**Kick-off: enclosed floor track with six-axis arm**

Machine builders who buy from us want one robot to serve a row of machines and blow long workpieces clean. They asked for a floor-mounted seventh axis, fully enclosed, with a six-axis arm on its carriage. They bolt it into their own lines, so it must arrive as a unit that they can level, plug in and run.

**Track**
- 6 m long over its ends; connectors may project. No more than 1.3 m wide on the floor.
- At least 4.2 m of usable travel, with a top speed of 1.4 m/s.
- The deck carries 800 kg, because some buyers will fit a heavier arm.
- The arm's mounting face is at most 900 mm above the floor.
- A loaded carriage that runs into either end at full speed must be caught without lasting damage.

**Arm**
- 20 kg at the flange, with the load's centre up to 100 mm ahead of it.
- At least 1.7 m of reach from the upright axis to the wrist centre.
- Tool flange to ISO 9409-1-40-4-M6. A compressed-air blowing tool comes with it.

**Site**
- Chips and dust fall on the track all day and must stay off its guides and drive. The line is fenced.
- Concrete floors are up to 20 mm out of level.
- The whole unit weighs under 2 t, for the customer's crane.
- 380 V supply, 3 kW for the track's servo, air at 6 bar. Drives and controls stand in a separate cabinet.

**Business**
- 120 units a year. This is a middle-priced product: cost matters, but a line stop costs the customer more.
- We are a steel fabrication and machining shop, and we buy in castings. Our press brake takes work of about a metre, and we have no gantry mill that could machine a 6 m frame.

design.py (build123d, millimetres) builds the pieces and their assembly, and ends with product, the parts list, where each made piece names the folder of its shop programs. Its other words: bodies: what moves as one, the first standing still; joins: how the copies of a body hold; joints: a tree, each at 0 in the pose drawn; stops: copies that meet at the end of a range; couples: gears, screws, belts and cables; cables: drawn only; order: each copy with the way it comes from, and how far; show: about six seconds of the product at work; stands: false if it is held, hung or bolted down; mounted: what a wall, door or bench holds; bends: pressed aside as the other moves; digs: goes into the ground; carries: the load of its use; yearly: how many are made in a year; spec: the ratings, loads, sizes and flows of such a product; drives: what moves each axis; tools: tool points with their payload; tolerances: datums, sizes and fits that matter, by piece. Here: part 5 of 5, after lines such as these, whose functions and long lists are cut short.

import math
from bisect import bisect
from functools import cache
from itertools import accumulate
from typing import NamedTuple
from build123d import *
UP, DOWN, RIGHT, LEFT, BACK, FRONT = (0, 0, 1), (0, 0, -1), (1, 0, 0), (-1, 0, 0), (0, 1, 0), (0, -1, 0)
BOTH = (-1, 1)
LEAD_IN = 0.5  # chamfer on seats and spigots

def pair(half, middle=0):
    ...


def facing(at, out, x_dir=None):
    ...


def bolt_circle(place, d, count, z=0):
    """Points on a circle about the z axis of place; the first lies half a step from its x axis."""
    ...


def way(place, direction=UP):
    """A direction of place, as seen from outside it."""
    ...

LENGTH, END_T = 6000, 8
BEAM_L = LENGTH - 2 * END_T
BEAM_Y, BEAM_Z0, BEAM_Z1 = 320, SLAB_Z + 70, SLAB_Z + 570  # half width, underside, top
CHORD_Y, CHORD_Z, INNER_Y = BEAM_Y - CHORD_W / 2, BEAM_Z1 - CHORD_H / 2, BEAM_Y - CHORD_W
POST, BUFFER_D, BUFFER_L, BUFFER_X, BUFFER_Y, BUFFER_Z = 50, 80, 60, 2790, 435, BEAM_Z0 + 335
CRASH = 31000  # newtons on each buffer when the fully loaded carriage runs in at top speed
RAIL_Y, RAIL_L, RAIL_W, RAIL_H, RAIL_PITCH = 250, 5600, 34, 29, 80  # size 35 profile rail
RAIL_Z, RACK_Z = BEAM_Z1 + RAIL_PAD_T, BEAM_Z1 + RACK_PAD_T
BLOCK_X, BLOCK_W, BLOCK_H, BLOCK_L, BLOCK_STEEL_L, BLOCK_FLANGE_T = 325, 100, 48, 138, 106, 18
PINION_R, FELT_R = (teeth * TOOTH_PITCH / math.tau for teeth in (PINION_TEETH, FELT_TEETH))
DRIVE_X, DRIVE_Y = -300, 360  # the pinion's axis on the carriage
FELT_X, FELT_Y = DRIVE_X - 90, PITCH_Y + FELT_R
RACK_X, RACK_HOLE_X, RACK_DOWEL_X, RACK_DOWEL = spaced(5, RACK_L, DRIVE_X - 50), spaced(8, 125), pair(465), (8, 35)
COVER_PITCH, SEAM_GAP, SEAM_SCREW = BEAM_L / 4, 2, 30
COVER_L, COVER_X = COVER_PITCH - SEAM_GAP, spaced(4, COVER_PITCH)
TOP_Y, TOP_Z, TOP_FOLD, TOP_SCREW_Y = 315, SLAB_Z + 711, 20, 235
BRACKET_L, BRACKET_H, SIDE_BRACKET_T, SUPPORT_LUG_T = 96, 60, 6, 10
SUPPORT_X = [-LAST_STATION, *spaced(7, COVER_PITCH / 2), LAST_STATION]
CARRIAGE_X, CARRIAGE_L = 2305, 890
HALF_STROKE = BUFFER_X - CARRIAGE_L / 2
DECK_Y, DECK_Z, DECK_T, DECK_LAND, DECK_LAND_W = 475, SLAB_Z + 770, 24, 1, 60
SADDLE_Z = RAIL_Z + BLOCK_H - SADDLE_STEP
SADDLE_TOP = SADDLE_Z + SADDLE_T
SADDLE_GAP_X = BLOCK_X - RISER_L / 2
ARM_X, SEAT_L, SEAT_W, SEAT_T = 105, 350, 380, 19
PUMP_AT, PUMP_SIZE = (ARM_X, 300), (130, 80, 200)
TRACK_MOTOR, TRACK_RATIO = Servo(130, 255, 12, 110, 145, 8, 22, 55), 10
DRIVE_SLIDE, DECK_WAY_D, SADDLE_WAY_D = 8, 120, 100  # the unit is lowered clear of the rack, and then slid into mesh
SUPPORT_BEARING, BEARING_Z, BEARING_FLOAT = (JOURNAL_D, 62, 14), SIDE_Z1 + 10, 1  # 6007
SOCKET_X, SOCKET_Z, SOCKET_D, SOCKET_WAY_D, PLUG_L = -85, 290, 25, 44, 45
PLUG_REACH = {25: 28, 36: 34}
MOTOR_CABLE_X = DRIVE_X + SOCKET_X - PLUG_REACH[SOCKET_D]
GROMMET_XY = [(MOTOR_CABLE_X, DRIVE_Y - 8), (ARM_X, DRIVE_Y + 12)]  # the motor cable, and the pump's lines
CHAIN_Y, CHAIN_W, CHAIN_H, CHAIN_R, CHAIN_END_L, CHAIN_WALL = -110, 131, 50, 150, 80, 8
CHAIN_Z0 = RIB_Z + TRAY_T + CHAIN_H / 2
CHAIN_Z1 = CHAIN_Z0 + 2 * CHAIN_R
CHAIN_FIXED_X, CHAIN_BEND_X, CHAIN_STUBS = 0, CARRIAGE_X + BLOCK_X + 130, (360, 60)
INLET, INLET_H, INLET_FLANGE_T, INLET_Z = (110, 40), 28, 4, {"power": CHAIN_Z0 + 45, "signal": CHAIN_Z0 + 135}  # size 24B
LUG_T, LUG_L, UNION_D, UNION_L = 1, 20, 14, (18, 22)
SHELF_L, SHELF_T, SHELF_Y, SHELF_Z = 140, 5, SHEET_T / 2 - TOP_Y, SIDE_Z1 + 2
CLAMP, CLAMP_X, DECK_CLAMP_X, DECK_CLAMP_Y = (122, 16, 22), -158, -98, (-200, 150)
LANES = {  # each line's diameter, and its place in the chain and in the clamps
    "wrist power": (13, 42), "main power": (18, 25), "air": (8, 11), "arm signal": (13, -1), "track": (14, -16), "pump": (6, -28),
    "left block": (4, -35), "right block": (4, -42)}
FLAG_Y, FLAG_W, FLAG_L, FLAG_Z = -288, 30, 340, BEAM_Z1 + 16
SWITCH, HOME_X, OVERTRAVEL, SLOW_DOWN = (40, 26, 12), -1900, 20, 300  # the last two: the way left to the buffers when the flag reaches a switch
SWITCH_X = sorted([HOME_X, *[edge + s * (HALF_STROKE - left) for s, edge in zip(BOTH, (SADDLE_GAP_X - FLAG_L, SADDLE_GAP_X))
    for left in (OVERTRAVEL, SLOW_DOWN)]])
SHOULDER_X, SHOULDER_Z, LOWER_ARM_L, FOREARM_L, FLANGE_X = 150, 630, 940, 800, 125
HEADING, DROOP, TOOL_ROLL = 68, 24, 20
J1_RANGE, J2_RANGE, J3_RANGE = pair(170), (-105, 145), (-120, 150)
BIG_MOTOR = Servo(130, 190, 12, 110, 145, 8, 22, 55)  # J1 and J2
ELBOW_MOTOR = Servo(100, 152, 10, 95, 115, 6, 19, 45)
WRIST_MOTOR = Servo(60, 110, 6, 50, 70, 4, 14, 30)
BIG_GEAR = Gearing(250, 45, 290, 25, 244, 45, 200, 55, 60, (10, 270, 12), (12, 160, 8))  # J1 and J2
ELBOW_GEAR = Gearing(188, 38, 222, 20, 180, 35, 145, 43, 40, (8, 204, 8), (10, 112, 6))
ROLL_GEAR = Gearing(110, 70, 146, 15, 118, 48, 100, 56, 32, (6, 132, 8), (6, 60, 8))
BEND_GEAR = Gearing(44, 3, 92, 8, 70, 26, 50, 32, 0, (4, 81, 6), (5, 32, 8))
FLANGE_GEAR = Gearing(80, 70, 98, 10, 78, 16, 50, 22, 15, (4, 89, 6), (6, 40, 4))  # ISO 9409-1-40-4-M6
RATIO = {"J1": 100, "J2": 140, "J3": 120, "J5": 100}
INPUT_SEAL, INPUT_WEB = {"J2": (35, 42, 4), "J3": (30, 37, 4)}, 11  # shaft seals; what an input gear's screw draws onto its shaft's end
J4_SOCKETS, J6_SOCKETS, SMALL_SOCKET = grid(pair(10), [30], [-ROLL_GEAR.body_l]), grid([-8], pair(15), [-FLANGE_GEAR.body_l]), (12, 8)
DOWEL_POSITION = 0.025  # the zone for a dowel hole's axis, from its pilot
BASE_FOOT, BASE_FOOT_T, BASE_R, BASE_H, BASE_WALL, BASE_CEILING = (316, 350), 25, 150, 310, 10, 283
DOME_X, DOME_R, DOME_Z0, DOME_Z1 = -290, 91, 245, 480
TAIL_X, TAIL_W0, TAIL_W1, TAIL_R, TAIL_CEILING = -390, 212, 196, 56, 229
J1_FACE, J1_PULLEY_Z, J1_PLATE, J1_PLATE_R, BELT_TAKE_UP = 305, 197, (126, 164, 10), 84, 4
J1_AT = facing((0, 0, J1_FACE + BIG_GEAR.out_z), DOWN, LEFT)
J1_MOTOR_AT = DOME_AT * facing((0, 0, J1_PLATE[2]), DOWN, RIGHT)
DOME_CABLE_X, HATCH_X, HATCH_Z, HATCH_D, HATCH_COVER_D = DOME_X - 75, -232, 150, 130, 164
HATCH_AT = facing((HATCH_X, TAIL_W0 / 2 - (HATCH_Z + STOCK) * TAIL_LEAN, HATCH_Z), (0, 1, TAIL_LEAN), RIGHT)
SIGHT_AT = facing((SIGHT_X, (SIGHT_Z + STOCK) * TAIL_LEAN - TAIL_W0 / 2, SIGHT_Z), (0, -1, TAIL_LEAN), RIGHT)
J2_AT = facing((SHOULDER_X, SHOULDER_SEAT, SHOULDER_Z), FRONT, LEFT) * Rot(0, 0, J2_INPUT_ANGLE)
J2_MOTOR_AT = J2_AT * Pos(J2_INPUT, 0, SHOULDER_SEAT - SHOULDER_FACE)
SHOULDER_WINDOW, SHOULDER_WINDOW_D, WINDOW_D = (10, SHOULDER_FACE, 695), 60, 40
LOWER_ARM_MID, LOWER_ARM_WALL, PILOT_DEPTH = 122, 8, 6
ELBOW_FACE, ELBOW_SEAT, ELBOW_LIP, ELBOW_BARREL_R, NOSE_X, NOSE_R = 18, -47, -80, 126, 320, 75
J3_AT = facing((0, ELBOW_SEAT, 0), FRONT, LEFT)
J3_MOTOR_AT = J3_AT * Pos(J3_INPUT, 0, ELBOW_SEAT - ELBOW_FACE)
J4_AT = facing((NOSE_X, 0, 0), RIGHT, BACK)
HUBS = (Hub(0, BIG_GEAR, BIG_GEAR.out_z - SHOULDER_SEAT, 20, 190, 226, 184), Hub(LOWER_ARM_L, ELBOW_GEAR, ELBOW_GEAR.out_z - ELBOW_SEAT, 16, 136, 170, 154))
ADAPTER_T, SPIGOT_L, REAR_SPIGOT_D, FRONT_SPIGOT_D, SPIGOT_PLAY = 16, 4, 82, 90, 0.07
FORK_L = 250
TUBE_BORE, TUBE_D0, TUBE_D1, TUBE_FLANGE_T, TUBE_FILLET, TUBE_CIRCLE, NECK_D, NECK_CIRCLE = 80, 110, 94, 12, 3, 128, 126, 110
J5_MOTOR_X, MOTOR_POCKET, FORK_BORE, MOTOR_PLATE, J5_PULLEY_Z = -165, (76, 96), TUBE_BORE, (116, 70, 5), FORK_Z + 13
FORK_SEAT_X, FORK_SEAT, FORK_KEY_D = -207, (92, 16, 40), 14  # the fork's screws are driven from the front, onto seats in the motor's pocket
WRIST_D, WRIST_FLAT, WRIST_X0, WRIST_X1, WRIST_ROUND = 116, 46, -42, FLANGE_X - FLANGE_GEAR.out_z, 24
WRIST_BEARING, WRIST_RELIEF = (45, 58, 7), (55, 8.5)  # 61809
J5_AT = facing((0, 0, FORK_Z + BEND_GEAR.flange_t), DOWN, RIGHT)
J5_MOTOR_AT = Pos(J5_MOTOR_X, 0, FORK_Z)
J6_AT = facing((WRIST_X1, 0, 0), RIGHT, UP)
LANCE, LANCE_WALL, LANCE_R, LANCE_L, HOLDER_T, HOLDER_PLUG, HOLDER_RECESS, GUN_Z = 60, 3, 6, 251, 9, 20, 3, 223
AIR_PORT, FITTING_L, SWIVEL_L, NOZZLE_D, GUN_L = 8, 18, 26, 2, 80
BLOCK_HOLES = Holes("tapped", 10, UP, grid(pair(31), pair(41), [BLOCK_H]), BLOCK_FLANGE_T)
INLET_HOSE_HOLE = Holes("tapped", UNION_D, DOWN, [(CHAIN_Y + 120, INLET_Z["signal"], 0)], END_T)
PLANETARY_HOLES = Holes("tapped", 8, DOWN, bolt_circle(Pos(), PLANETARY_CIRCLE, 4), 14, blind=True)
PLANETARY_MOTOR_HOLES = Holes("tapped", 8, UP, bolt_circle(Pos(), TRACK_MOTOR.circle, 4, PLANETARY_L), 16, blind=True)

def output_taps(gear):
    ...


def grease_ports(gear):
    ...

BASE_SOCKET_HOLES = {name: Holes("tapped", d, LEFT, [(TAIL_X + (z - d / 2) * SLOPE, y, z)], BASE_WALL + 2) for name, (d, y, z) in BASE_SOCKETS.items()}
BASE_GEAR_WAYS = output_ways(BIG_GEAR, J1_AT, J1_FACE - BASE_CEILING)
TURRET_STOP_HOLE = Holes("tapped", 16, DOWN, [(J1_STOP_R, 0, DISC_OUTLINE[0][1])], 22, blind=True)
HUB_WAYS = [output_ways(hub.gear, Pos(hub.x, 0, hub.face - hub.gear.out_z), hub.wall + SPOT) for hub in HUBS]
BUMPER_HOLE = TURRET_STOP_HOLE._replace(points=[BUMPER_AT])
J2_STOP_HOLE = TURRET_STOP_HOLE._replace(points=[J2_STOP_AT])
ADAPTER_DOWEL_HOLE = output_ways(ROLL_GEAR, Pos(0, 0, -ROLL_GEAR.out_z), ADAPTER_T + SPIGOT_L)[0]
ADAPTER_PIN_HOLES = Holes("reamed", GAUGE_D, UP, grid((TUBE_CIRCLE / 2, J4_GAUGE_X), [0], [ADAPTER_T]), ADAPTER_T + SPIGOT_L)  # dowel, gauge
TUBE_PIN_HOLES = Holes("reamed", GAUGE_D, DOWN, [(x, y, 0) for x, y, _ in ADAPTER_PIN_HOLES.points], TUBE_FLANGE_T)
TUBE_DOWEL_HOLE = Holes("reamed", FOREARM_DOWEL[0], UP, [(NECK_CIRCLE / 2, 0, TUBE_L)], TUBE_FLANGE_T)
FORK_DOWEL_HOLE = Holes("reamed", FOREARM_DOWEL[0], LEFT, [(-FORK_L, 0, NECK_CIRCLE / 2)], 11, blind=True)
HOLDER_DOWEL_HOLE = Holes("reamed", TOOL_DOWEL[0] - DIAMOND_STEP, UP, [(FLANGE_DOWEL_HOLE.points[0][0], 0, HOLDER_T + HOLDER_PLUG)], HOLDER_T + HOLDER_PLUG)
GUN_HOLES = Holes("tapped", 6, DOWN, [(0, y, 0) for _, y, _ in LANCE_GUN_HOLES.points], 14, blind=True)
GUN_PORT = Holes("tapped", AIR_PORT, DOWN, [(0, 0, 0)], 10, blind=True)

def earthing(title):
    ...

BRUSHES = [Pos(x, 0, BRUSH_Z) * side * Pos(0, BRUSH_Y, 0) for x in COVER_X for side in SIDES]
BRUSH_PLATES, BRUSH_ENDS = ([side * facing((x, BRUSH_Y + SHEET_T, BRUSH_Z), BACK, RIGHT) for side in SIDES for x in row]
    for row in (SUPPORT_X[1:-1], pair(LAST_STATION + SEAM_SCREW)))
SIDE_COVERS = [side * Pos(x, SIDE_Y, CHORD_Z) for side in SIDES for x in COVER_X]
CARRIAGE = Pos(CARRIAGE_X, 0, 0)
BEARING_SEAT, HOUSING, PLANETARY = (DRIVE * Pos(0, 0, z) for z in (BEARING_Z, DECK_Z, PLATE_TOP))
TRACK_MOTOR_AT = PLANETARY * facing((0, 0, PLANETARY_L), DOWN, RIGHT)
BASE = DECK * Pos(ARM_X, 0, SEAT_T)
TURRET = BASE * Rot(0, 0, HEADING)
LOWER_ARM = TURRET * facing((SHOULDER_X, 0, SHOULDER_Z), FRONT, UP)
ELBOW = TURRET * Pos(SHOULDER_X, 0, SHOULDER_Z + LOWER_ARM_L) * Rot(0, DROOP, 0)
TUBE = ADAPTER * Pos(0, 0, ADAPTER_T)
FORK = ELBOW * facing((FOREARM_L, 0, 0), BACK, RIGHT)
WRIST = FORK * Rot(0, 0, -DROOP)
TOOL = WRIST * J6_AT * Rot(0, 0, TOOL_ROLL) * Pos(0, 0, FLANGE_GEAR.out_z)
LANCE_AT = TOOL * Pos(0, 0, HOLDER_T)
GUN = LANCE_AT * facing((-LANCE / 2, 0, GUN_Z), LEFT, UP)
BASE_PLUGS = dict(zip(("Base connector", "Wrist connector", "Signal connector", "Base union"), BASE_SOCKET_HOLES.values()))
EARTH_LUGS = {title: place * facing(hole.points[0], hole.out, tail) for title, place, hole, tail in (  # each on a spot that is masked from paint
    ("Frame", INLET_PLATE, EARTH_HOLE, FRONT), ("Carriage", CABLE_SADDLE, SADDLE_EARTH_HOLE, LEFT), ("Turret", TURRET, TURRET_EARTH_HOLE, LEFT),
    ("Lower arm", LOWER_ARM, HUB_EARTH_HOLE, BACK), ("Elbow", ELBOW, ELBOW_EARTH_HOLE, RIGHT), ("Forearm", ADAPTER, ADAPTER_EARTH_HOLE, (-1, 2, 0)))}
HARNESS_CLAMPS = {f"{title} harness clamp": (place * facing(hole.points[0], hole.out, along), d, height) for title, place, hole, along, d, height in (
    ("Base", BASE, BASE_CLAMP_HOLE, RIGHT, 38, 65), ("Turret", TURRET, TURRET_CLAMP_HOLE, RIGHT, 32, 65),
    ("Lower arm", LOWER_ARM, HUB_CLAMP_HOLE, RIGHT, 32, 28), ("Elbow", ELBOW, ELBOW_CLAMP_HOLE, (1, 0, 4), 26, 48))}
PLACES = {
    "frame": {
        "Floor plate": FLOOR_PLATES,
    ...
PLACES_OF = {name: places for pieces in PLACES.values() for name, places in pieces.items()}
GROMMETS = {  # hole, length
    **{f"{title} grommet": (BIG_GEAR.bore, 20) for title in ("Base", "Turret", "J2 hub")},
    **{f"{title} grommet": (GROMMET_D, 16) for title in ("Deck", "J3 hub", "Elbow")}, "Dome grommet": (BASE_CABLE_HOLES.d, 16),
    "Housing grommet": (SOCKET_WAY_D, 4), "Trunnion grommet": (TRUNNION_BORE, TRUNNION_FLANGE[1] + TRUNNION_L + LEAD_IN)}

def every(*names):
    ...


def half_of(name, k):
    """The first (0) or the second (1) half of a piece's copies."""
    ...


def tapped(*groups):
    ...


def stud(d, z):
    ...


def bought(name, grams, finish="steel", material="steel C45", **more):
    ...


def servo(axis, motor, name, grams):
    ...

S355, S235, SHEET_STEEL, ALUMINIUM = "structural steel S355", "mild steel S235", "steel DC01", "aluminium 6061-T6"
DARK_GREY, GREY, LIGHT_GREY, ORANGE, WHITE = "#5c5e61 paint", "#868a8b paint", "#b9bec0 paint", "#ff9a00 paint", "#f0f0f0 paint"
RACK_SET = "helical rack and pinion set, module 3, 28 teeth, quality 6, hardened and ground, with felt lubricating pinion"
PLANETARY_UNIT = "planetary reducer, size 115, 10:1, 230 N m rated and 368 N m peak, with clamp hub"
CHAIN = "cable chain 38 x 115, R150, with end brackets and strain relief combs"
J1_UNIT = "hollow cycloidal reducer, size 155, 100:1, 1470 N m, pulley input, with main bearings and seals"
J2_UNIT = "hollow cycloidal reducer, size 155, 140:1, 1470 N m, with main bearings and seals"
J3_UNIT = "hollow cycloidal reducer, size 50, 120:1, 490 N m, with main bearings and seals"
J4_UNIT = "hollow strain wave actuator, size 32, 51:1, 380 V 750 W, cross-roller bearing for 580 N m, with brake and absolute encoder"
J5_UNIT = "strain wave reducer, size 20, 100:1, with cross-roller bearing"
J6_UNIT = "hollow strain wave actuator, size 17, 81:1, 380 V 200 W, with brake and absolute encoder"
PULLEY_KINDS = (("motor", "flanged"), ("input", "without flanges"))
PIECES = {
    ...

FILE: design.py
    **{f"{title} bearing {ring_name}": bought("deep groove ball bearing {}-2RS, {} x {} x {}".format(number, *size), grams, material="bearing steel 100Cr6")
        for title, number, size, grams in (("Pinion", 6007, SUPPORT_BEARING, 75), ("Wrist", 61809, WRIST_BEARING, 20)) for ring_name in ("inner", "outer")},
    **{f"{axis} input seal": bought("rotary shaft seal {} x {} x {}".format(*size), 3, "black rubber", "rubber FKM") for axis, size in INPUT_SEAL.items()},
    "Anchor": bought("wedge anchor M16 x 170 with nut and washer", 310, "zinc steel"),
    "Buffer": bought("cellular polyurethane buffer 80 x 60 on a steel plate, M12 stud", 320, "white plastic", "TPU", threads=stud(12, -20)),
    "Rail": bought(f"profile rail, size 35, {RAIL_L} long, hardened and ground", 35300, material="bearing steel 100Cr6"),
    "Guide block": bought("long flanged linear ball guide block, size 35, with end seals", 2060, material="bearing steel 100Cr6", threads=tapped(BLOCK_HOLES)),
    "Rack": bought(RACK_SET, 5600, "blackened steel"),
    "Pinion": bought(RACK_SET, 780, material="case-hardening steel 16MnCr5"),
    "Clamping sleeve": bought("expanding shaft clamp sleeve 35 x 60 with its screws, 530 N m", 300),
    "Shaft key": bought("parallel key DIN 6885 A 10 x 8 x 28", 16),
    "Coupling": bought("rigid clamp coupling, 32 bore, with keyway and screws", 930, "blackened steel"),
    "Felt axle": bought(RACK_SET, 90, threads=stud(8, 12)),
    "Felt pinion": bought(RACK_SET, 30, "#d8d2c0 plastic", "felt"),
    "Planetary case": bought(PLANETARY_UNIT, 4900, threads=tapped(PLANETARY_HOLES, PLANETARY_MOTOR_HOLES)),
    "Planetary output": bought(PLANETARY_UNIT, 2400),
    "Planetary input": bought(PLANETARY_UNIT, 500),
    **servo("Track", TRACK_MOTOR, "3000 W, 9.5 N m, 3000 rpm", 13000),
    **{name: bought(CHAIN, grams, "black plastic", "PA6-GF30") for name, grams in (("Chain anchor", 130), ("Chain head", 130), ("Chain bend", 1000))},
    "Limit switch": bought("fail-safe inductive proximity switch 24 V, two channels, block 40 x 26 x 12, 8 mm range", 40, "#e0b000 plastic", "PBT-GF30"),
    "Inlet connector": bought("modular heavy-duty connector, size 24B, 500 V, 12 contacts of 40 A, 16 of 16 A and earth", 420, GREY, "aluminium A380"),
    "Signal inlet": bought("heavy-duty connector, size 24B, 108 contacts for signals and 24 V", 380, GREY, "aluminium A380"),
    **{name: bought("nylon brush strip on an angled flat back, 60 mm bristles", 220, "#333333 plastic", "PA6", flexible=True)
        for name in ("Brush strip", "Cable brush strip", "Swept brush strip")},
    **{name: bought("clip-on nylon brush strip, 100 mm bristles", 300, "#333333 plastic", "PA6", flexible=True)
        for name in ("Level brush strip", "Parted brush strip")},
    **{name: bought(f"keyed circular connector M{d}, {contacts}, with angled plug", grams, DARK_GREY, "zinc", threads=stud(d, -12))
        for name, d, contacts, grams in (
            ("Motor plug", SOCKET_D, "630 V, 4 contacts of 30 A and 4 for brake and encoder", 190), ("Base connector", 36, "630 V, 10 contacts of 30 A", 380),
            ("Wrist connector", 25, "500 V, 12 contacts of 10 A", 190), ("Signal connector", 25, "37 contacts for signals and 24 V", 190))},
    **{f"{title} earth lug": bought("crimp ring lug M6, 4 to 6 mm2, for protective earth", 3, "copper", "copper") for title in EARTH_LUGS},
    **{f"{title} earth washer": bought("toothed lock washer DIN 6798 A 6.4", 0.4, "zinc steel") for title in EARTH_LUGS},
    **{name: bought(f"rubber sleeve grommet for a hole of {d}", d // 5, "black rubber", "rubber CR") for name, (d, _) in GROMMETS.items()},
    **{name: bought("push-in bulkhead hose union M14, 16 bar", 35, "steel", "brass C360", threads=stud(UNION_D, -UNION_L[1]))
        for name in ("Inlet union", "Base union")},
    "Air fitting": bought("push-in hose fitting M8 with thread sealant, for 6 mm hose", 12, "steel", "brass C360", threads=stud(AIR_PORT, -AIR_PORT)),
    # the swivel's collet stands still with the hose while J6 turns
    "Air swivel": bought("ball-bearing rotary push-in fitting M8, for 6 mm hose", 18, "steel", "brass C360", threads=stud(AIR_PORT, -AIR_PORT)),
    **{name: bought(f"rubber-lined cable clamp {d}, on a stand-off with M6 stud", 50, "zinc steel", threads=stud(6, -9))
        for name, (_, d, _) in HARNESS_CLAMPS.items()},
    "Cable clamp": bought("split cable clamp bar with rubber inserts, for strain relief", 45, "black plastic", "PA6"),
    "Grease pump": bought("grease pump 24 V 20 W with five-way distributor", 1500, LIGHT_GREY, "PA6"),
    **servo("J1", BIG_MOTOR, "2000 W, 12.5 N m, 4500 rpm at most", 11000),
    **servo("J2", BIG_MOTOR, "2000 W, 12.5 N m, 4500 rpm at most", 11000),
    **servo("J3", ELBOW_MOTOR, "1500 W, 4.9 N m, 5000 rpm at most", 6000),
    **servo("J5", WRIST_MOTOR, "200 W, 0.64 N m, 6500 rpm at most", 1400),
    "J1 reducer case": bought(J1_UNIT, 17000),
    "J1 reducer carrier": bought(J1_UNIT, 13000, threads=tapped(output_taps(BIG_GEAR), grease_ports(BIG_GEAR))),
    "J1 reducer input": bought(J1_UNIT, 520),
    "J2 reducer case": bought(J2_UNIT, 17000),
    "J2 reducer output": bought(J2_UNIT, 13000, threads=tapped(output_taps(BIG_GEAR), grease_ports(BIG_GEAR))),
    "J2 input gear": bought(J2_UNIT, 320),
    "J3 reducer case": bought(J3_UNIT, 9500),
    "J3 reducer output": bought(J3_UNIT, 5000, threads=tapped(output_taps(ELBOW_GEAR), grease_ports(ELBOW_GEAR))),
    "J3 input gear": bought(J3_UNIT, 210),
    "J4 actuator case": bought(J4_UNIT, 4200, "black paint"),
    "J4 actuator output": bought(J4_UNIT, 2000, threads=tapped(output_taps(ROLL_GEAR))),
    "J5 reducer case": bought(J5_UNIT, 580),
    "J5 reducer output": bought(J5_UNIT, 360, threads=tapped(output_taps(BEND_GEAR))),
    "J5 reducer input": bought(J5_UNIT, 40),
    "J6 actuator case": bought(J6_UNIT, 1600, "black paint"),
    "Tool flange": bought(J6_UNIT, 500, threads=tapped(output_taps(FLANGE_GEAR))),
    **{f"J1 {end} pulley": bought(f"timing pulley 25-8M-21, {kind}, with keyed taper clamp bush", 430) for end, kind in PULLEY_KINDS},
    **{f"J5 {end} pulley": bought(f"timing pulley HTD 24-5M-12, {kind}, with keyed taper clamp bush", 35, "aluminium", ALUMINIUM)
        for end, kind in PULLEY_KINDS},
    "J1 belt": bought("polyurethane timing belt with carbon cords, 8MGT-640-21, 1900 N working pull", 65, "black rubber", "TPU"),
    "J5 belt": bought("timing belt HTD 450-5M-12", 22, "black rubber", "rubber CR"),
    **{name: bought(f"stop pin 30 x 28 with ground collar and polyurethane sleeve, M{hole.d} stud", 130, "blackened steel",
        threads=stud(hole.d, 2 - hole.depth))
        for name, hole in (("J1 stop pin", TURRET_STOP_HOLE), ("J2 stop pin", J2_STOP_HOLE), ("Elbow bumper", BUMPER_HOLE))},
    "Fork plug": bought(f"rubber blanking plug for a hole of {FORK_KEY_D}", 1, "black rubber", "rubber CR"),
    "Lance plug": bought("ribbed plug for square tube 60 x 3", 25, "black plastic", "HDPE"),
    "Blow gun": bought("blow gun for compressed air, 2 mm nozzle, 180 l/min", 330, DARK_GREY, ALUMINIUM,
        threads=tapped(GUN_HOLES, GUN_PORT)),
}


def welds(name, onto):
    """MAG fillet welds from each copy of a piece to the copies in onto, which share them evenly."""
    names = every(name)
    return [[copy, onto[k * len(onto) // len(names)], "weld"] for k, copy in enumerate(names)]


CHORD_COPIES, END_COPIES = every("Front chord", "Rear chord"), every("Inlet end plate", "End plate")
BRUSH_COPIES = every("Brush strip", "Cable brush strip", "Swept brush strip")
LEVEL_BRUSH_COPIES = every("Level brush strip", "Parted brush strip")
SUPPORT_NUTS = [[nut for nut, place in zip(every("Support nut"), PLACES_OF["Support nut"]) if abs(place.position.X - x) < BRACKET_L] for x in SUPPORT_X]
JOINS = [
    *[join for girder in [*every("Beam web", "Chain tray"), *CHORD_COPIES] for join in welds("Cross rib", [girder])],
    *[[end, girder, "weld"] for end in END_COPIES for girder in every("Beam web") + CHORD_COPIES],
    *welds("Beam web", CHORD_COPIES), *welds("Rail pad", CHORD_COPIES), *welds("Rack pad", CHORD_COPIES[1:]),
    *welds("Foot plate", every("Beam web")), *welds("Foot gusset", every("Beam web")), *welds("Foot gusset", every("Foot plate")),
    *welds("End gusset", every("Beam web")), *welds("End gusset", 2 * END_COPIES), *welds("Stop post", END_COPIES),
    *welds("Stop rib", every("Beam web")), *welds("Stop rib", CHORD_COPIES), *welds("Stop web", every("Beam web")), *welds("Stop web", 2 * END_COPIES),
    *welds("Stop web", every("Stop post")[::2] + every("Stop post")[1::2]), *welds("Support lug", CHORD_COPIES[1:]), *welds("Side bracket", CHORD_COPIES),
    *welds("Striker", every("Side plate")), *welds("Striker", every("Striker rib")), *welds("Striker rib", every("Side plate")),
    *welds("Housing back", every("Drive housing")),
    *[[brush, cover, "clamp"] for brush, cover in zip(LEVEL_BRUSH_COPIES, every("Side cover"))],
    *[[brush, plate, "clamp"] for brush, at in zip(BRUSH_COPIES, BRUSHES) for plate, place in zip(every("Brush plate"), BRUSH_PLATES)
        if at.position.Y * place.position.Y > 0 and abs(at.position.X - place.position.X) < COVER_PITCH / 2 + SEAM_GAP],
    *[[pin, "Deck-1", "press"] for pin in every("Seat dowel", "Riser dowel", "Side plate dowel", "Deck grommet")],
    *[[pin, every("Rack pad")[k // len(RACK_DOWEL_X)], "press"] for k, pin in enumerate(every("Rack dowel"))],
    *[[pin, f"{piece}-1", "press"] for name, piece in (("Forearm dowel", "Forearm"), ("Fork plug", "Wrist fork")) for pin in every(name)],
    *[[nut, support, "press"] for support, nuts in zip(every("Cover support"), SUPPORT_NUTS) for nut in nuts],
    *[[nut, wall, "press"] for k, wall in enumerate(every("Drive housing", "Housing back")) for nut in half_of("Lid nut", k)],
    *[[sleeve, f"{casting}-1", "press"] for casting,
        titles in (("Arm base", ("Base", "Dome")), ("Turret", ["Turret"]), ("Lower arm", ("J2 hub", "J3 hub")), ("Elbow housing", ["Elbow"]))
      for title in titles for sleeve in every(f"{title} grommet")],
    *[[*every(a, b), "clamp"] for a, b in (
        ("Clamping sleeve", "Pinion shaft"), ("Clamping sleeve", "Pinion"), ("Coupling", "Pinion shaft"), ("Coupling", "Planetary output"),
            ("Planetary input", "Track rotor"),
        ("J1 motor pulley", "J1 rotor"), ("J1 input pulley", "J1 reducer input"), ("J5 motor pulley", "J5 rotor"), ("J5 input pulley", "J5 reducer input"))],
    *[[*every(a, b), "press"] for a, b in (
        ("Shaft key", "Pinion shaft"), ("Pinion bearing inner", "Pinion shaft"), ("Housing grommet", "Drive housing"), ("J2 input seal", "J2 reducer case"),
        ("J3 input seal", "J3 reducer case"), ("Wrist bearing outer", "Wrist body"), ("Trunnion grommet", "Trunnion"), ("Lance plug", "Lance"),
        # each output's dowel is pressed into the bare link, to its shoulder, and slides into the unit: no press force passes a main bearing
        ("J1 dowel", "Arm base"), ("J2 dowel", "Lower arm"), ("J3 dowel", "Lower arm"), ("J4 dowel", "Forearm flange"), ("Tool dowel", "Lance holder"))],
]


def hinge(name, on, moves, place, direction=UP, limits=None, posed=0):
    joint = {"name": name, "type": "hinge", "on": on, "moves": moves, "at": tuple(place.position), "axis": way(place, direction)}
    return {**joint, "range": [limit - posed for limit in limits]} if limits else joint


TRAVEL = [end - CARRIAGE_X for end in pair(HALF_STROKE)]
JOINTS = [
    {"name": "track", "type": "slide", "on": "frame", "moves": "carriage", "at": [CARRIAGE_X, RAIL_Y, RAIL_Z + RAIL_H], "axis": RIGHT, "range": TRAVEL},
    {"name": "chain bend", "type": "slide", "on": "frame", "moves": "chain bend", "at": [CHAIN_BEND_X, CHAIN_Y, CHAIN_Z0], "axis": RIGHT,
        "range": [end / 2 for end in TRAVEL], "lifts_off": True},
    hinge("pinion", "carriage", "pinion", BEARING_SEAT),
    hinge("track rotor", "carriage", "track rotor", TRACK_MOTOR_AT, DOWN),
    hinge("felt pinion", "carriage", "felt pinion", PLACES_OF["Felt pinion"][0]),
    hinge("J1", "carriage", "turret", BASE * J1_AT, DOWN, J1_RANGE, HEADING),
    hinge("J2", "turret", "lower arm", TURRET * J2_AT, DOWN, J2_RANGE),
    hinge("J3", "lower arm", "elbow", ELBOW * J3_AT, DOWN, J3_RANGE, 90 + DROOP),
    hinge("J4", "elbow", "forearm", ELBOW * J4_AT, UP, pair(190)),
    hinge("J5", "forearm", "wrist", FORK, UP, pair(130), -DROOP),
    hinge("J6", "wrist", "tool", WRIST * J6_AT, UP, pair(360), TOOL_ROLL),
    hinge("J1 input", "carriage", "J1 input", PLACES_OF["J1 reducer input"][0], DOWN),
    hinge("J1 rotor", "carriage", "J1 rotor", BASE * J1_MOTOR_AT, DOWN),
    hinge("J2 rotor", "turret", "J2 rotor", TURRET * J2_MOTOR_AT, DOWN),
    hinge("J3 rotor", "elbow", "J3 rotor", ELBOW * J3_MOTOR_AT),
    hinge("J5 input", "forearm", "J5 input", FORK * J5_AT, DOWN),
    hinge("J5 rotor", "forearm", "J5 rotor", FORK * J5_MOTOR_AT),
]


def geared(follows, drive, ratio, *between):
    return {"follows": follows, "drive": drive, "ratio": ratio, "between": [every(name)[-1] for name in between], "unit": True}


COUPLES = [
    geared("pinion", "track", -math.degrees(1 / PINION_R), "Pinion", "Rack"),
    geared("track rotor", "pinion", TRACK_RATIO, "Planetary input", "Planetary output"),
    geared("felt pinion", "track", -math.degrees(1 / FELT_R), "Felt pinion", "Rack"),
    {"follows": "chain bend", "drive": "track", "ratio": 0.5, "cable": True},  # the chain's own upper run pushes and pulls it
    geared("J1 input", "J1", RATIO["J1"], "J1 reducer input", "J1 reducer case"),
    geared("J2 rotor", "J2", RATIO["J2"], "J2 input gear", "J2 reducer output"),
    geared("J3 rotor", "J3", RATIO["J3"], "J3 input gear", "J3 reducer output"),
    geared("J5 input", "J5", -RATIO["J5"], "J5 reducer input", "J5 reducer output"),
    *[{"follows": f"{axis} rotor", "drive": f"{axis} input", "between": every(f"{axis} motor pulley", f"{axis} input pulley"), "belt": f"{axis} belt-1"}
        for axis in ("J1", "J5")],
]
# rated is what a servo holds up to its rated speed; speed is its top speed, for short moves
DRIVES = [{"joint": joint, "by": every(*by), "rated": rated, "peak": peak, "speed": speed, "brake": True} for joint, by, rated, peak, speed in (
    ("track", ("Track motor", "Track rotor"), 2000, 6000, 1400),
    ("J1", ("J1 motor", "J1 rotor"), 1000, 2600, 200),
    ("J2", ("J2 motor", "J2 rotor"), 1400, 3600, 190),
    ("J3", ("J3 motor", "J3 rotor"), 470, 1200, 210),
    ("J4", ("J4 actuator case", "J4 actuator output"), 60, 170, 400),
    ("J5", ("J5 motor", "J5 rotor"), 50, 105, 390),
    ("J6", ("J6 actuator case", "Tool flange"), 30, 56, 540))]


def put(what, direction=UP, travel=300):
    """One step: all copies of a piece, or the copies listed."""
    return {"put": every(what) if isinstance(what, str) and what[0] != "@" else [what] if isinstance(what, str) else what, "from": direction, "travel": travel}


def in_turn(direction, *items, travel=300):
    return [put(item, direction, travel) for item in items]


def from_both(name, directions=(FRONT, BACK), travel=300):
    return [put(half_of(name, k), direction, travel) for k, direction in enumerate(directions)]


def slipped_on(belt):
    return {"put": every(belt), "in_place": "wound"}  # hung on the motor's pulley, and slid onto the plain one with the plate loose


def group(name, first, *steps):
    return {"group": name, "steps": [{"put": every(first) if isinstance(first, str) else first}, *steps]}


ARM_LEFT, ARM_RIGHT, AHEAD, ASTERN = way(TURRET, BACK), way(TURRET, FRONT), way(ELBOW, RIGHT), way(ELBOW, LEFT)
RAIL_END = (RAIL_L + BLOCK_L) / 2 + 5 - CARRIAGE_X
ORDER = [
    group("beam", "Cross rib", put("Chain tray", UP, 400), *from_both("Beam web"), put(every("Stop rib")[1:3], LEFT), put(every("Stop rib")[::3], RIGHT),
          *in_turn(UP, CHORD_COPIES, "Rail pad", "Rack pad", "Support lug"), *from_both("Foot plate"), *from_both("Foot gusset"),
          put("Inlet end plate", LEFT), put("End plate", RIGHT), *from_both("End gusset"), *from_both("Stop web"), put("Stop post", UP, 400),
              *from_both("Side bracket"), *in_turn(DOWN, "Underside sheet", "Underside screw")),
    {"put": every("Floor plate")}, *in_turn(UP, "Anchor", "Foot stud", "Stud nut", "@beam", "Levelling screw"),
    *[{"put": half_of("Foot nut", k), "path": [[0, 0, 150], [0, s * 200, 0]]} for k, s in enumerate(BOTH)],
    *from_both("Buffer", (RIGHT, LEFT), 40),
    *in_turn(UP, "Rail", "Rail screw", *[[rack] for rack in every("Rack")], "Rack screw", "Rack dowel", "Limit switch", "Switch screw"),
    *in_turn(LEFT, "Inlet connector", "Signal inlet", "Inlet screw", "Inlet union", travel=60), *in_turn(RIGHT, *earthing("Frame"), travel=60),
    *[{"put": half_of("Guide block", k), "path": [[RAIL_END - x, 0, 0], [0, 0, 200]]} for k, x in enumerate(pair(BLOCK_X))],
    *in_turn(UP, "Chain anchor", "Chain anchor screw", "Chain bend", travel=500), put("Chain anchor nut", DOWN, 40),
    group("cable side", "Cable saddle", *in_turn(LEFT, "Switch flag", "Flag screw", travel=120), *in_turn(RIGHT, "Cable shelf", "Shelf screw", travel=120),
          put(every("Cable clamp")[:1]), put(every("Clamp screw")[:2]),
          *in_turn(BACK, "Chain bracket", "Chain bracket screw", *earthing("Carriage")), *in_turn(DOWN, "Chain head", "Chain head screw"),
              put("Chain head nut")),
    group("drive side", "Drive saddle", put(every("Felt axle", "Felt pinion"), DOWN)),
    put("@cable side"), put("@drive side", BACK), put("Block screw"),
    *[step for k, nuts in enumerate(SUPPORT_NUTS, 1) for step in (group(f"support {k}", [f"Cover support-{k}"], put(nuts, DOWN)), put(f"@support {k}"))],
    put("Support screw", RIGHT, 40), put(BRUSH_COPIES), *from_both("Brush plate"), *from_both("Brush screw"), *from_both("Brush end screw"),
    group("deck", "Deck", put("Deck grommet"), put(every("Cable clamp")[1:], DOWN), put(every("Clamp screw")[2:], DOWN), *from_both("Side plate dowel")),
    *in_turn(UP, "Top cover", "Top cover screw", "Riser", "@deck", "Riser dowel", "Deck screw"),
    group("pinion shaft", "Pinion shaft", put(every("Pinion bearing inner", "Pinion bearing outer"), DOWN), put("Shaft key", RIGHT)),
    group("drive unit", "Reducer plate", put(every("Planetary case", "Planetary output", "Planetary input")),
        *in_turn(DOWN, "Planetary screw", "Coupling", "@pinion shaft", "Bearing housing", "Bearing screw", "Clamping sleeve", "Pinion")),
    {"put": ["@drive unit"], "path": [[0, DRIVE_SLIDE, 0], [0, 0, 300]]},
    *in_turn(UP, "Plate washer", "Plate screw", travel=60), *in_turn(UP, "Adjusting block", "Adjusting block screw"), put("Mesh screw", FRONT),
    *[step for k, cover in enumerate(every("Side cover"))
        for step in (group(f"strip {k + 1}", [cover], put([LEVEL_BRUSH_COPIES[k]], way(SIDE_COVERS[k], FRONT))),
            put(f"@strip {k + 1}", way(SIDE_COVERS[k], BACK)))],
    *from_both("Side cover screw"),
    *[step for k, (out, back) in enumerate(((FRONT, BACK), (BACK, FRONT)))
        for step in (group(f"side {k + 1}", half_of("Side plate", k), *in_turn(back, half_of("Striker", k), half_of("Striker rib", k))),
            put(f"@side {k + 1}", out))],
    *from_both("Side plate screw"),
    group("housing back", "Housing back", put(half_of("Lid nut", 1), LEFT)),
    group("housing", "Drive housing", put(half_of("Lid nut", 0), RIGHT), put("@housing back", BACK)),
    *in_turn(UP, every("Track motor", "Track rotor"), "Track motor screw", "@housing", "Housing lid", travel=500),
    *from_both("Housing screw", (LEFT, RIGHT), 40), *from_both("Lid screw", (LEFT, RIGHT), 40), *in_turn(LEFT, "Housing grommet", "Motor plug"),
    *in_turn(UP, "Grease pump", "Pump screw", "Seat dowel", "Seat plate"),
    group("turret", "Turret", *in_turn(ARM_LEFT, "Turret grommet", *earthing("Turret"), "Turret harness clamp"),
        *in_turn(DOWN, every("J1 reducer case", "J1 reducer carrier", "J1 reducer input"), "J1 case screw", "J1 grease plug", "J1 stop pin")),
    group("arm base", "Arm base", put("J1 dowel"), *in_turn(DOWN, "Base grommet", "Base harness clamp", travel=350),
          *in_turn(UP, "Dome grommet", "J1 motor plate", "J1 plate washer", "J1 plate screw", every("J1 motor", "J1 rotor"), "J1 motor screw", "@turret"),
          *in_turn(DOWN, "J1 carrier screw", "J1 motor pulley", "J1 input pulley", travel=350), slipped_on("J1 belt"), *in_turn(UP, "Motor dome", "Dome screw"),
          *in_turn(LEFT, *reversed(BASE_PLUGS)), *in_turn(DOWN, "Belt guard", "Guard screw"), *in_turn(way(HATCH_AT), "Hatch cover", "Hatch screw"),
          *in_turn(way(SIGHT_AT), "Sight cover", "Sight screw")),
    put("@arm base"), put(every("Base screw")[:3], UP, 900),
    {"put": every("Base screw")[3:], "path": [[0, 0, 80], [300, 0, 0]]},  # driven from above like the others, with J1 turned aside
    *in_turn(ARM_RIGHT, every("J2 reducer case", "J2 reducer output"), "J2 case screw", "J2 grease plug"),
    group("lower arm", "Lower arm", *in_turn(ARM_LEFT, "J2 dowel", "J3 dowel", "J2 stop pin", "Elbow bumper")),
    *in_turn(ARM_RIGHT, "@lower arm", "J2 output washer", "J2 output screw", "J2 hub grommet", "J3 hub grommet", *earthing("Lower arm"),
        "Lower arm harness clamp"),
    *[group(f"{axis} motor", every(f"{axis} motor", f"{axis} rotor"), *in_turn(ARM_RIGHT, f"{axis} input gear", f"{axis} input screw"))
        for axis in INPUT_SEAL],
    *in_turn(ARM_LEFT, "J2 input seal", "@J2 motor", "J2 motor screw", "Shoulder cover", "Shoulder cover screw"),
    group("elbow", "Elbow housing", *in_turn(ARM_RIGHT, every("J3 reducer case", "J3 reducer output"), "J3 case screw", "J3 grease plug"),
        *in_turn(ARM_LEFT, "Elbow grommet", *earthing("Elbow"), "Elbow harness clamp", "J3 input seal", "@J3 motor", "J3 motor screw")),
    put("@elbow", ARM_LEFT), *in_turn(ARM_RIGHT, "J3 output washer", "J3 output screw", "Shoulder cap", "Elbow cap", "Hub cap screw"),
    group("forearm flange", "Forearm flange", put("J4 dowel", ASTERN)),
    group("forearm", "Forearm", *from_both("Forearm dowel", (ASTERN, AHEAD)), *in_turn(ASTERN, "@forearm flange", "Forearm screw")),
    *in_turn(AHEAD, every("J4 actuator case", "J4 actuator output"), "J4 case screw", "@forearm", "J4 output screw", *earthing("Forearm")),
    *in_turn(ARM_LEFT, "Elbow cover", "Elbow cover screw"),
    group("J5 motor", "Motor plate", *in_turn(ARM_RIGHT, every("J5 motor", "J5 rotor"), "J5 motor screw")),
    *in_turn(AHEAD, "Wrist fork", "Fork screw", "Fork plug", travel=350),
    *in_turn(ARM_LEFT, every("J5 reducer case", "J5 reducer output", "J5 reducer input"), "J5 case screw"),
    group("wrist", "Wrist body", put(every("Wrist bearing inner", "Wrist bearing outer"), ARM_RIGHT)),
    {"put": ["@wrist"], "path": [tuple(Vector(ARM_RIGHT) * (SPIGOT_L + 1)), tuple(Vector(way(TOOL)) * 200)]},
    *in_turn(ARM_RIGHT, "J5 output screw", "Trunnion", "Trunnion screw", "Trunnion grommet", "Cable cover"),
    *in_turn(ARM_LEFT, "@J5 motor", "Motor plate screw", "J5 motor pulley", "J5 input pulley"), slipped_on("J5 belt"), put("Belt cover", ARM_LEFT),
    *from_both("Wrist cover screw", (ARM_RIGHT, ARM_LEFT)),
    group("holder", "Lance holder", *in_turn(way(TOOL, DOWN), "Tool dowel", "Air swivel"), put(half_of("Air fitting", 0), way(TOOL))),
    group("gun", "Blow gun", put(half_of("Air fitting", 1), way(TOOL, RIGHT))),
    *in_turn(way(TOOL), every("J6 actuator case", "Tool flange"), "J6 case screw", "@holder", "Holder screw", "Lance"),
    *from_both("Lance screw", (way(TOOL, FRONT), way(TOOL, BACK))), put("@gun", way(TOOL, LEFT)), put("Gun screw", way(TOOL, RIGHT)),
    put("Lance plug", way(TOOL)),
]


def via(on, place, *stations):
    """Points (position, heading) of a cable, given in the coordinates of place, on a body."""
    return [(on, (place * Pos(*at)).position, Vector(way(place, heading)).normalized()) for at, heading in stations]


def lane(stations, u, v):
    """The way of one cable in a bundle: u and v beside the bundle's middle, without twist."""
    side, heading, shifted = Vector(BACK), stations[0][2], []
    for on, at, onward in stations:
        if heading.cross(onward).length > 1e-6:
            side = side.rotate(Axis((0, 0, 0), heading.cross(onward)), heading.get_angle(onward))
        heading = onward
        shifted.append((on, at + side * u + heading.cross(side) * v, heading))
    return shifted


def cable(d, finish, stations):
    return {"d": d, "finish": finish, "through": [[on, tuple(at), tuple(heading)] for on, at, heading in stations]}


CROSSING_Z, UNDER_DECK_Z = SHELF_Z + SHELF_T + CLAMP[2] / 2, DECK_Z - DECK_T - CLAMP[2] / 2  # where the lines pass the front brush, and the top cover
BEND, INLET_X, EARTH_LANE = 55, -BEAM_L / 2, 53
EARTH, AIR, SERVO_LINES = "green yellow rubber", "blue rubber", {"motor": "orange rubber", "feedback": "green rubber"}
AT_INLET = {
    **{name: (INLET_X, CHAIN_Y + LANES[name][1], INLET_Z[inlet])
        for inlet, names in (("power", ("wrist power", "main power", "track")), ("signal", ("arm signal", "pump"))) for name in names},
    "air": (UNION_L[1] - LENGTH / 2, *INLET_HOSE_HOLE.points[0][:2]), "earth": (INLET_X, CHAIN_Y + EARTH_LANE - 4, INLET_Z["power"] - 12)}

def through_chain(name):
    """From the inlet along the tray and through the chain."""
    y = CHAIN_Y + (LANES[name][1] if name in LANES else EARTH_LANE)
    return [
        *via("frame", Pos(), (AT_INLET[name], RIGHT)),
        *via("frame", Pos(0, y, CHAIN_Z0), ((INLET_X + 300, 0, -10), RIGHT), ((CHAIN_FIXED_X - 300, 0, -10), RIGHT), ((CHAIN_FIXED_X, 0, 0), RIGHT)),
        *via("chain bend", Pos(CHAIN_BEND_X, y, CHAIN_Z0), ((0, 0, 0), RIGHT), ((CHAIN_R, 0, CHAIN_R), UP), ((0, 0, 2 * CHAIN_R), LEFT)),
        *via("carriage", CARRIAGE, ((BLOCK_X + CHAIN_END_L / 2, y, CHAIN_Z1), LEFT), ((SADDLE_GAP_X, y, CHAIN_Z1), LEFT),
            ((CLAMP_X + 2 * BEND, y, CROSSING_Z), LEFT))]


def round_the_cover(name):
    """Out through the clamp in the front brush, round the top cover's edge, and back under the deck to its first clamp."""
    x, u = CLAMP_X - LANES[name][1], DECK_CLAMP_X - LANES[name][1]
    y = SHELF_Y - CLAMP[1] / 2
    return via("carriage", CARRIAGE, ((x, -RAIL_Y + 15, CROSSING_Z), FRONT), ((x, y, CROSSING_Z), FRONT),
        (((x + u) / 2, y - BEND, (CROSSING_Z + UNDER_DECK_Z) / 2), (u - x, 0, UNDER_DECK_Z - CROSSING_Z)),
        ((u, y, UNDER_DECK_Z), BACK), ((u, DECK_CLAMP_Y[0] + CLAMP[1], UNDER_DECK_Z), BACK))


def to_the_rear(name):
    return round_the_cover(name) + via("carriage", CARRIAGE, ((DECK_CLAMP_X - LANES[name][1], DECK_CLAMP_Y[1] + CLAMP[1], UNDER_DECK_Z), BACK))


def to_the_arm(name, x, y):
    """From the inlet to where a line has risen through the deck behind the arm's base."""
    return through_chain(name) + round_the_cover(name) + via(
        "carriage", CARRIAGE, ((DECK_CLAMP_X - LANES[name][1], y - BEND, UNDER_DECK_Z), BACK), ((DECK_CLAMP_X - LANES[name][1] - BEND, y, UNDER_DECK_Z), LEFT),
        ((ARM_X + x + BEND, y, UNDER_DECK_Z), LEFT), ((ARM_X + x, y, UNDER_DECK_Z + BEND), UP))


def arm_cable(name):
    socket = BASE_SOCKET_HOLES[name]
    x, y, z = Vector(socket.points[0]) - (PLUG_REACH[socket.d] + LEAD_IN, 0, PLUG_L)
    return cable(LANES[name][0], "grey rubber", to_the_arm(name, x, y) + via("carriage", BASE, ((x, y, z), UP)))


def track_hose():
    x, y, z = Vector(BASE_SOCKET_HOLES["air"].points[0]) - (UNION_L[0] + LEAD_IN, 0, 0)
    return cable(LANES["air"][0], AIR, to_the_arm("air", x - 3 * LANES["air"][0], y) + via("carriage", BASE, ((x, y, z), RIGHT)))


def switch_cable(k):
    """Along the front chord, past the switches before it, and round the rail's end to the signal inlet."""
    x, y, z = SWITCH_X[k], FLAG_Y - (16 + 4 * (k % 2)) * bool(k), BEAM_Z1 + 3 + 4 * (k > 2)
    end, socket = -RAIL_L / 2 - 10 - 8 * k, CHAIN_Y + 14 + 6 * k
    return cable(4, "grey rubber", via(
        "frame", Pos(), ((x - SWITCH[0] / 2, FLAG_Y, BEAM_Z1 + 5), LEFT), ((x - 90, y, z), LEFT), ((end + 30, y, z), LEFT), ((end, y + 30, z), BACK),
        ((end, 5 - INNER_Y, z), BACK), ((end, socket, CHORD_Z - 30), DOWN), ((INLET_X, socket, INLET_Z["signal"] + 10), LEFT)))


def into_pump(k, z=40):
    """Up through the deck's grommet, in lane k, and into the back of the pump."""
    x, y = GROMMET_XY[1][0] + 5 * k, GROMMET_XY[1][1] + (z - 30) / 2
    return via("carriage", CARRIAGE, ((x, y, DECK_Z - 12), UP), ((x, PUMP_AT[1] + PUMP_SIZE[1] / 2, DECK_Z + z), FRONT))


def under_pump(k):
    return via("carriage", CARRIAGE, ((GROMMET_XY[1][0] + 5 * k, PUMP_AT[1] + PUMP_SIZE[1] / 2, UNDER_DECK_Z), BACK))


def from_block(s, t):
    return via("carriage", CARRIAGE, ((s * (BLOCK_X - BLOCK_L / 2), t * RAIL_Y, SADDLE_Z - 8), (-s, 0, 0)))


GREASE_LINES = [
    *[from_block(s, -1) + via("carriage", CARRIAGE,
        ((CLAMP_X + 38 + 30 * s, -215, SADDLE_Z - 4), (-s, 0, 0))) + to_the_rear(name) + under_pump(k) + into_pump(k)
      for s, name, k in zip(BOTH, ("left block", "right block"), (0, 1))],
    *[from_block(s, 1) + via("carriage", CARRIAGE, ((s * (SADDLE_GAP_X - 5), RAIL_Y + 30, SADDLE_Z - 8), BACK),
        ((s * (SADDLE_GAP_X - 5), TOP_Y, CROSSING_Z), BACK), ((ARM_X + 50 * s, DRIVE_Y + 15, SADDLE_TOP + 20), (-s, 0, 0.5))) + into_pump(k)
            for s, k in zip(BOTH, (-1, 2))],
    via("carriage", CARRIAGE, ((FELT_X, FELT_Y, SADDLE_Z + 12), UP), ((FELT_X, FELT_Y, SADDLE_TOP + 10), UP), ((DRIVE_X - 30, 410, TOP_Z), RIGHT),
        ((0, 410, TOP_Z), RIGHT)) + into_pump(-2),
]


def in_clamp(on, title):
    place, _, height = HARNESS_CLAMPS[f"{title} harness clamp"]
    return via(on, place, ((0, 0, height), RIGHT))


HARNESS = {  # each line's diameter, and its place in the arm's bundle
    "air": (6, 0, 0), "earth": (4, -3, -5), "J2 motor": (10, 12, -7), "J2 feedback": (5, 0, 10), "J3 motor": (8, -9, -6), "J3 feedback": (5, 8, 5),
    "J4 motor": (6, 3, -6), "J4 feedback": (5, -8, 5), "J5 motor": (6, -6, 0), "J5 feedback": (5, -3, 5), "J6 motor": (6, 6, 0), "J6 feedback": (5, 3, 5)}
SOCKET_LINES = {
    "main power": ["J1 motor", "J2 motor", "J3 motor", "earth"], "wrist power": ["J4 motor", "J5 motor", "J6 motor"],
    "arm signal": [f"J{k} feedback" for k in range(1, 7)]}
AT_SOCKET = {  # where each line leaves its connector inside the base
    "air": Vector(BASE_SOCKET_HOLES["air"].points[0]) + (UNION_L[1] - LEAD_IN, 0, 0),
    **{name: point for socket, names in SOCKET_LINES.items() for hole in [BASE_SOCKET_HOLES[socket]]
        for name, point in zip(names, bolt_circle(facing(hole.points[0], RIGHT, UP), hole.d / 2, len(names), hole.depth - LEAD_IN))}}
TO_SHOULDER = [
    *via("carriage", HARNESS_CLAMPS["Base harness clamp"][0], ((-20, 0, HARNESS_CLAMPS["Base harness clamp"][2]), RIGHT)), *in_clamp("carriage", "Base"),
    *via("carriage", BASE, ((-70, -25, 140), (1, 0.4, 0)), ((0, 0, 220), UP), ((0, 0, BASE_CEILING), UP)),
    *via("turret", TURRET, ((0, -4, 415), UP), ((0, -4, 560), UP), ((4, -6, 645), UP), (SHOULDER_WINDOW, BACK))]
TO_HUB = [*TO_SHOULDER, *in_clamp("turret", "Turret"), *via("turret", TURRET, ((140, 85, 660), (0.4, -0.5, -0.7)), ((SHOULDER_X, 20, SHOULDER_Z), FRONT)),
    *via("lower arm", LOWER_ARM, ((0, 0, 105), UP))]
TO_ELBOW = [
    *TO_HUB, *in_clamp("lower arm", "Lower arm"),
    *via("lower arm", LOWER_ARM, ((180, 0, 145), RIGHT), ((500, 0, 130), RIGHT), ((865, 0, 119), RIGHT),
        ((910, 0, 126), RIGHT), ((LOWER_ARM_L, 0, 96), DOWN)),
    *via("elbow", ELBOW, ((0, ELBOW_FACE, 0), BACK))]
TO_NOSE = [*TO_ELBOW, *in_clamp("elbow", "Elbow"),
    *via("elbow", ELBOW, ((28, 16, 103), FRONT), ((62, -13, 92), (1, 0, -0.4)), ((170, -12, 25), (1, 0.1, -0.5)))]
TO_WRIST = [*TO_NOSE, *via("elbow", ELBOW, ((NOSE_X - ROLL_GEAR.body_l - 5, 0, 0), RIGHT)), *via("forearm", TUBE, ((0, 0, 10), UP)),
    *via("forearm", FORK, ((-FORK_L - 50, 0, 0), RIGHT), ((-228, 0, -14), (1, 0, -0.5)))]
TO_FLANGE = [  # a loose turn under the cable cover takes up J5's swing
    *TO_WRIST, *via("forearm", FORK, ((-196, 0, -42), (1, 0, -1.2)), ((-160, 0, -80), (1, 0, -0.6)), ((-100, 10, -89), (1, 0.3, 0)), ((0, 38, -91), RIGHT),
        ((38, 0, -91), FRONT), ((19, -26, -91), LEFT), ((0, -10, -86), (0, 1, 0.7))),
    *via("wrist", WRIST, ((0, 0, -60), UP), ((0, 0, -36), UP))]


def from_socket(name):
    return via("carriage", BASE, (AT_SOCKET[name], RIGHT))


def harness(name, finish, bundle, end):
    d, u, v = HARNESS[name]
    return cable(d, finish, from_socket(name) + lane(bundle, u, v) + end)


def to_j1(s):
    return via("carriage", BASE, ((DOME_CABLE_X + 20, 11 * s, 172), UP), ((DOME_CABLE_X, 11 * s, TAIL_CEILING - 4), UP), ((DOME_CABLE_X, 11 * s, 402), UP),
        ((DOME_X - 60, 30 * s, 420), (0.7, s, 0)), ((DOME_X - 10, 52 * s, 417), RIGHT))


def to_j2(s):
    near = (((0, -88, -115), DOWN), ((0, -62, -161), BACK))
    far = (((-20, -88, -125), DOWN), ((-44, -45, -166), (-0.4, 1, 0)), ((-44, 25, -163), (0.4, 1, 0)), ((-10, 52, -161), RIGHT))
    return via("turret", TURRET * J2_MOTOR_AT, *(near if s < 0 else far))


def to_j3(s):
    return via("elbow", ELBOW * J3_MOTOR_AT, ((-66, 15 - 30 * s, -105), DOWN), ((-38, -40 * s, -133), RIGHT), ((-8, -40 * s, -130), RIGHT))


def to_j4(s):
    return via("elbow", ELBOW * J4_AT * Pos(J4_SOCKETS[s > 0]), ((0, 0, -SMALL_SOCKET[1]), UP))


def to_j5(s):
    return via("forearm", FORK, ((J5_MOTOR_X - 30, 20 * s, -29), (1, 0.3 * s, -0.1)), ((J5_MOTOR_X - 5, 24 * s, -28), RIGHT))


def to_j6(s):
    return via("wrist", WRIST * J6_AT * Pos(J6_SOCKETS[s > 0]), ((0, 0, -SMALL_SOCKET[1]), UP))


def to_lug(title):
    return via(title.lower(), EARTH_LUGS[title], ((LUG_L + 12, 4, 20), (0, -0.3, -1)), ((LUG_L, 0, 3), LEFT))


def earth_bond(first, second, bundle, joins_at):
    """From the lug of one link, along the bundle across a joint, to the lug of the next."""
    d, u, v = HARNESS["earth"]
    start = via(first.lower(), EARTH_LUGS[first], ((LUG_L, 0, 3), RIGHT), ((LUG_L + 16, -4, 20), (0, -0.3, 1)))
    return cable(d, EARTH, start + lane(bundle, u, v)[joins_at:] + to_lug(second))


# Supply, from the cabinet (left out, with its main switch, breakers and air valve). Each servo has its own 380 V drive there, which guards it against
# overload and switches its brake; 24 V 6 A, fused, feeds brakes, pump and switches, and 5 V the encoders.
# Axis      A rated, peak   cores in mm2   through
# track     7, 21           3 x 2.5        inlet connector, track cable (with its brake and encoder pairs), motor plug
# J1, J2    9, 23 each      3 x 2.5 each   inlet connector, main power cable, base connector; 4 x 1.5 from there to each motor
# J3        4, 10           3 x 2.5        the same; 4 x 0.75 to the motor
# J4 to J6  2, 6 at most    3 x 0.75 each  inlet connector, wrist power cable, wrist connector; 4 x 0.5 to each motor
# The arm's six brakes and encoders: signal inlet, arm signal cable (18 pairs), signal connector, and a feedback cable of three pairs to each motor.
# Protective earth: a core in every power cable, a wire to the carriage, and a bond across each of J1 to J4. Pump and switches use the signal inlet.
# The two-channel stop, and either overtravel switch, brakes the drives and then opens their safe-torque-off inputs. Past a slow-down switch the track's
# speed is watched, and over 250 mm/s it is stopped likewise: that takes 225 mm from top speed at full load, and 11 mm from 250 mm/s.
# Software limits lie 10 mm before the overtravel switches. The home switch goes to the PLC.
# Air at 6 bar: an 8 mm hose to the base and a 6 mm hose through the arm, to a swivel on J6's axis; 4.5 bar is left at the gun.
CABLES = [
    cable(LANES["track"][0], "black rubber", through_chain("track") + to_the_rear("track") + via(
        "carriage", CARRIAGE, ((DECK_CLAMP_X - BEND, 222, UNDER_DECK_Z), LEFT), ((MOTOR_CABLE_X + BEND, 222, UNDER_DECK_Z), LEFT),
        ((MOTOR_CABLE_X, DRIVE_Y - 45, UNDER_DECK_Z), BACK), ((MOTOR_CABLE_X, DRIVE_Y, UNDER_DECK_Z + 45), UP),
        ((MOTOR_CABLE_X, DRIVE_Y, DECK_Z + SOCKET_Z - PLUG_L), UP))),
    cable(LANES["pump"][0], "grey rubber", through_chain("pump") + to_the_rear("pump") + under_pump(-1) + into_pump(-1, 20)),
    *map(arm_cable, SOCKET_LINES),
    track_hose(),
    *[cable(CHAIN_WALL, "black plastic", via(on, Pos(x, y, z), ((CHAIN_END_L / 2, 0, 0), RIGHT))  # the edges of the chain's straight runs
        + via("chain bend", Pos(CHAIN_BEND_X, y, z), ((-stub, 0, 0), RIGHT)))
        for on, x, run, stub in zip(("frame", "carriage"), (CHAIN_FIXED_X, CARRIAGE_X + BLOCK_X), (CHAIN_Z0, CHAIN_Z1), CHAIN_STUBS)
        for y in pair((CHAIN_W - CHAIN_WALL) / 2, CHAIN_Y) for z in pair((CHAIN_H - CHAIN_WALL) / 2, run)],
    cable(5, EARTH, via("frame", EARTH_LUGS["Frame"], ((LUG_L, 0, 3), RIGHT), ((35, -25, 35), (-0.5, -0.7, 0.5)), ((-12, -72, 0), DOWN))),
    cable(5, EARTH, through_chain("earth") + to_lug("Carriage")),
    *map(switch_cable, range(len(SWITCH_X))),
    *[cable(4, "white plastic", stations) for stations in GREASE_LINES],
    *[cable(HARNESS[f"J2 {kind}"][0], finish, from_socket(f"J1 {kind}") + to_j1(s)) for s, (kind, finish) in zip(BOTH, SERVO_LINES.items())],
    *[harness(f"{axis} {kind}", finish, bundle, end(s)) for s, (kind, finish) in zip(BOTH, SERVO_LINES.items()) for axis, bundle, end in (
        ("J2", TO_SHOULDER, to_j2), ("J3", TO_ELBOW, to_j3), ("J4", TO_NOSE[:-1], to_j4), ("J5", TO_WRIST, to_j5), ("J6", TO_FLANGE, to_j6))],
    harness("air", AIR, TO_FLANGE, via("wrist", WRIST, ((WRIST_X1 - FLANGE_GEAR.body_l, 0, 0), RIGHT), ((FLANGE_X - SWIVEL_L, 0, 0), RIGHT))),
    cable(HARNESS["air"][0], AIR, via("tool", LANCE_AT, ((0, 0, HOLDER_PLUG + FITTING_L), UP), ((18, 0, GUN_Z - 30), UP),
        ((FITTING_L - LANCE / 2, 0, GUN_Z), LEFT))),
    harness("earth", EARTH, TO_SHOULDER, to_lug("Turret")),
    earth_bond("Turret", "Lower arm", TO_HUB, len(TO_SHOULDER)),
    earth_bond("Lower arm", "Elbow", TO_ELBOW, len(TO_HUB)),
    earth_bond("Elbow", "Forearm", TO_WRIST[:-2], len(TO_ELBOW) + 1),
]


def piloted(face, pilot, *dowel_holes):
    """A seat and its pilot are the datums for the holes of the dowels that clock it."""
    return {"datums": [face, pilot], "features": [{"at": pilot, "size": "H7"}] + [
        {"at": tuple(Vector(hole.points[0]) - Vector(hole.out) * hole.depth / 2), "size": "H7", "position": DOWEL_POSITION} for hole in dowel_holes]}


TOLERANCES = {
    "Arm base": piloted((BIG_GEAR.bore, 0, J1_FACE), (0, 0, (J1_FACE + BASE_H) / 2), BASE_GEAR_WAYS[0]),
    "Lower arm": piloted((LOWER_ARM_L + ELBOW_GEAR.bore, 0, HUBS[1].face), (LOWER_ARM_L, 0, HUBS[1].face - PILOT_DEPTH / 2), HUB_WAYS[1][0]),
    "Forearm flange": piloted((0, WINDOW_D, 0), (0, 0, -SPIGOT_L / 2), ADAPTER_DOWEL_HOLE, ADAPTER_PIN_HOLES),
    "Forearm": piloted((0, TUBE_D0 / 2, 0), (0, 0, SPIGOT_L / 2), TUBE_PIN_HOLES, TUBE_DOWEL_HOLE),
    "Wrist fork": piloted((-FORK_L, NECK_CIRCLE / 2, 0), (SPIGOT_L / 2 - FORK_L, 0, 0), FORK_DOWEL_HOLE),
    "Lance holder": piloted((0, FLANGE_GEAR.bore, 0), (0, 0, -HOLDER_RECESS / 2), HOLDER_DOWEL_HOLE),
}

product = {
    "name": "Fully enclosed floor track (seventh axis) with six-axis arm",
    "yearly": 120,
    "pieces": PIECES,
    "bodies": {name: every(*pieces) for name, pieces in PLACES.items()},
    "joins": JOINS,
    "joints": JOINTS,
    # the range ends where the strikers touch; the buffers then give up to 45 mm more
    "stops": [{"joint": "track", "at": TRAVEL[0], "between": ["Striker-1", "Buffer-1"]},
        {"joint": "track", "at": TRAVEL[1], "between": ["Striker-2", "Buffer-3"]}],
    "couples": COUPLES,
    "drives": DRIVES,
    "tools": [{"on": "Tool flange-1", "at": tuple(TOOL.position), "payload_kg": 20}],
    "bends": [[brush, ("Cable saddle-1", "Drive saddle-1")[k % 2]] for k, brush in enumerate(BRUSH_COPIES)]
    + [[brush, piece] for brush in BRUSH_COPIES[::2] for piece in (*every("Cable shelf", "Shelf screw"), "Cable clamp-1", "Clamp screw-1", "Clamp screw-2")]
    + [[brush, shaft] for brush in LEVEL_BRUSH_COPIES[len(COVER_X):] for shaft in every("Pinion shaft", "Felt axle")],
    "cables": CABLES,
    "order": ORDER,
    "tolerances": TOLERANCES,
    "show": [
        {"move": {"track": -2600, "J1": 22, "J2": 30, "J3": -25, "J5": -5, "J6": 70}, "seconds": 2.6},
        {"move": {"track": -2000, "J1": 60, "J2": 10, "J3": -45, "J4": 60, "J5": 50}, "seconds": 1.2},
        {"move": {"track": -1300, "J1": -20, "J2": 35, "J3": -20, "J4": -60, "J5": -30, "J6": -60}, "seconds": 1.3},
        {"move": {"track": 0, "J1": 0, "J2": 0, "J3": 0, "J4": 0, "J5": 0, "J6": 0}, "seconds": 1.5},
    ],
    "carries": [{"on": ["Deck-1"], "newtons": 8000}],
    "stands": False,
    "mounted": every("Floor plate", "Anchor"),
    "digs": every("Anchor"),
    "spec": {
        "grams": 1830000,  # estimate: 1555 kg of track and 275 kg of arm
        "size": [LENGTH, None, None],
        "volts": 380,
        "watts": 3000,  # the track's servo; the arm's six add 6300
        "loads": [{"on": "Stop post-3", "newtons": CRASH, "way": RIGHT, "at": [BUFFER_X + BUFFER_L, -BUFFER_Y, BUFFER_Z]}],
        "flows": [  # the hoses between the unions are among the cables
            {"of": "air", "bar": 6, "in": tuple((place * Pos(0, 0, inlet)).position), "out": tuple((place * Pos(0, 0, outlet)).position), "bore": d}
            for place, inlet, outlet, d in ((PLACES_OF["Inlet union"][0], UNION_L[0] - 1, 1 - UNION_L[1], 5), (GUN, 1 - FITTING_L, GUN_L - 1, NOZZLE_D))],
    },
}
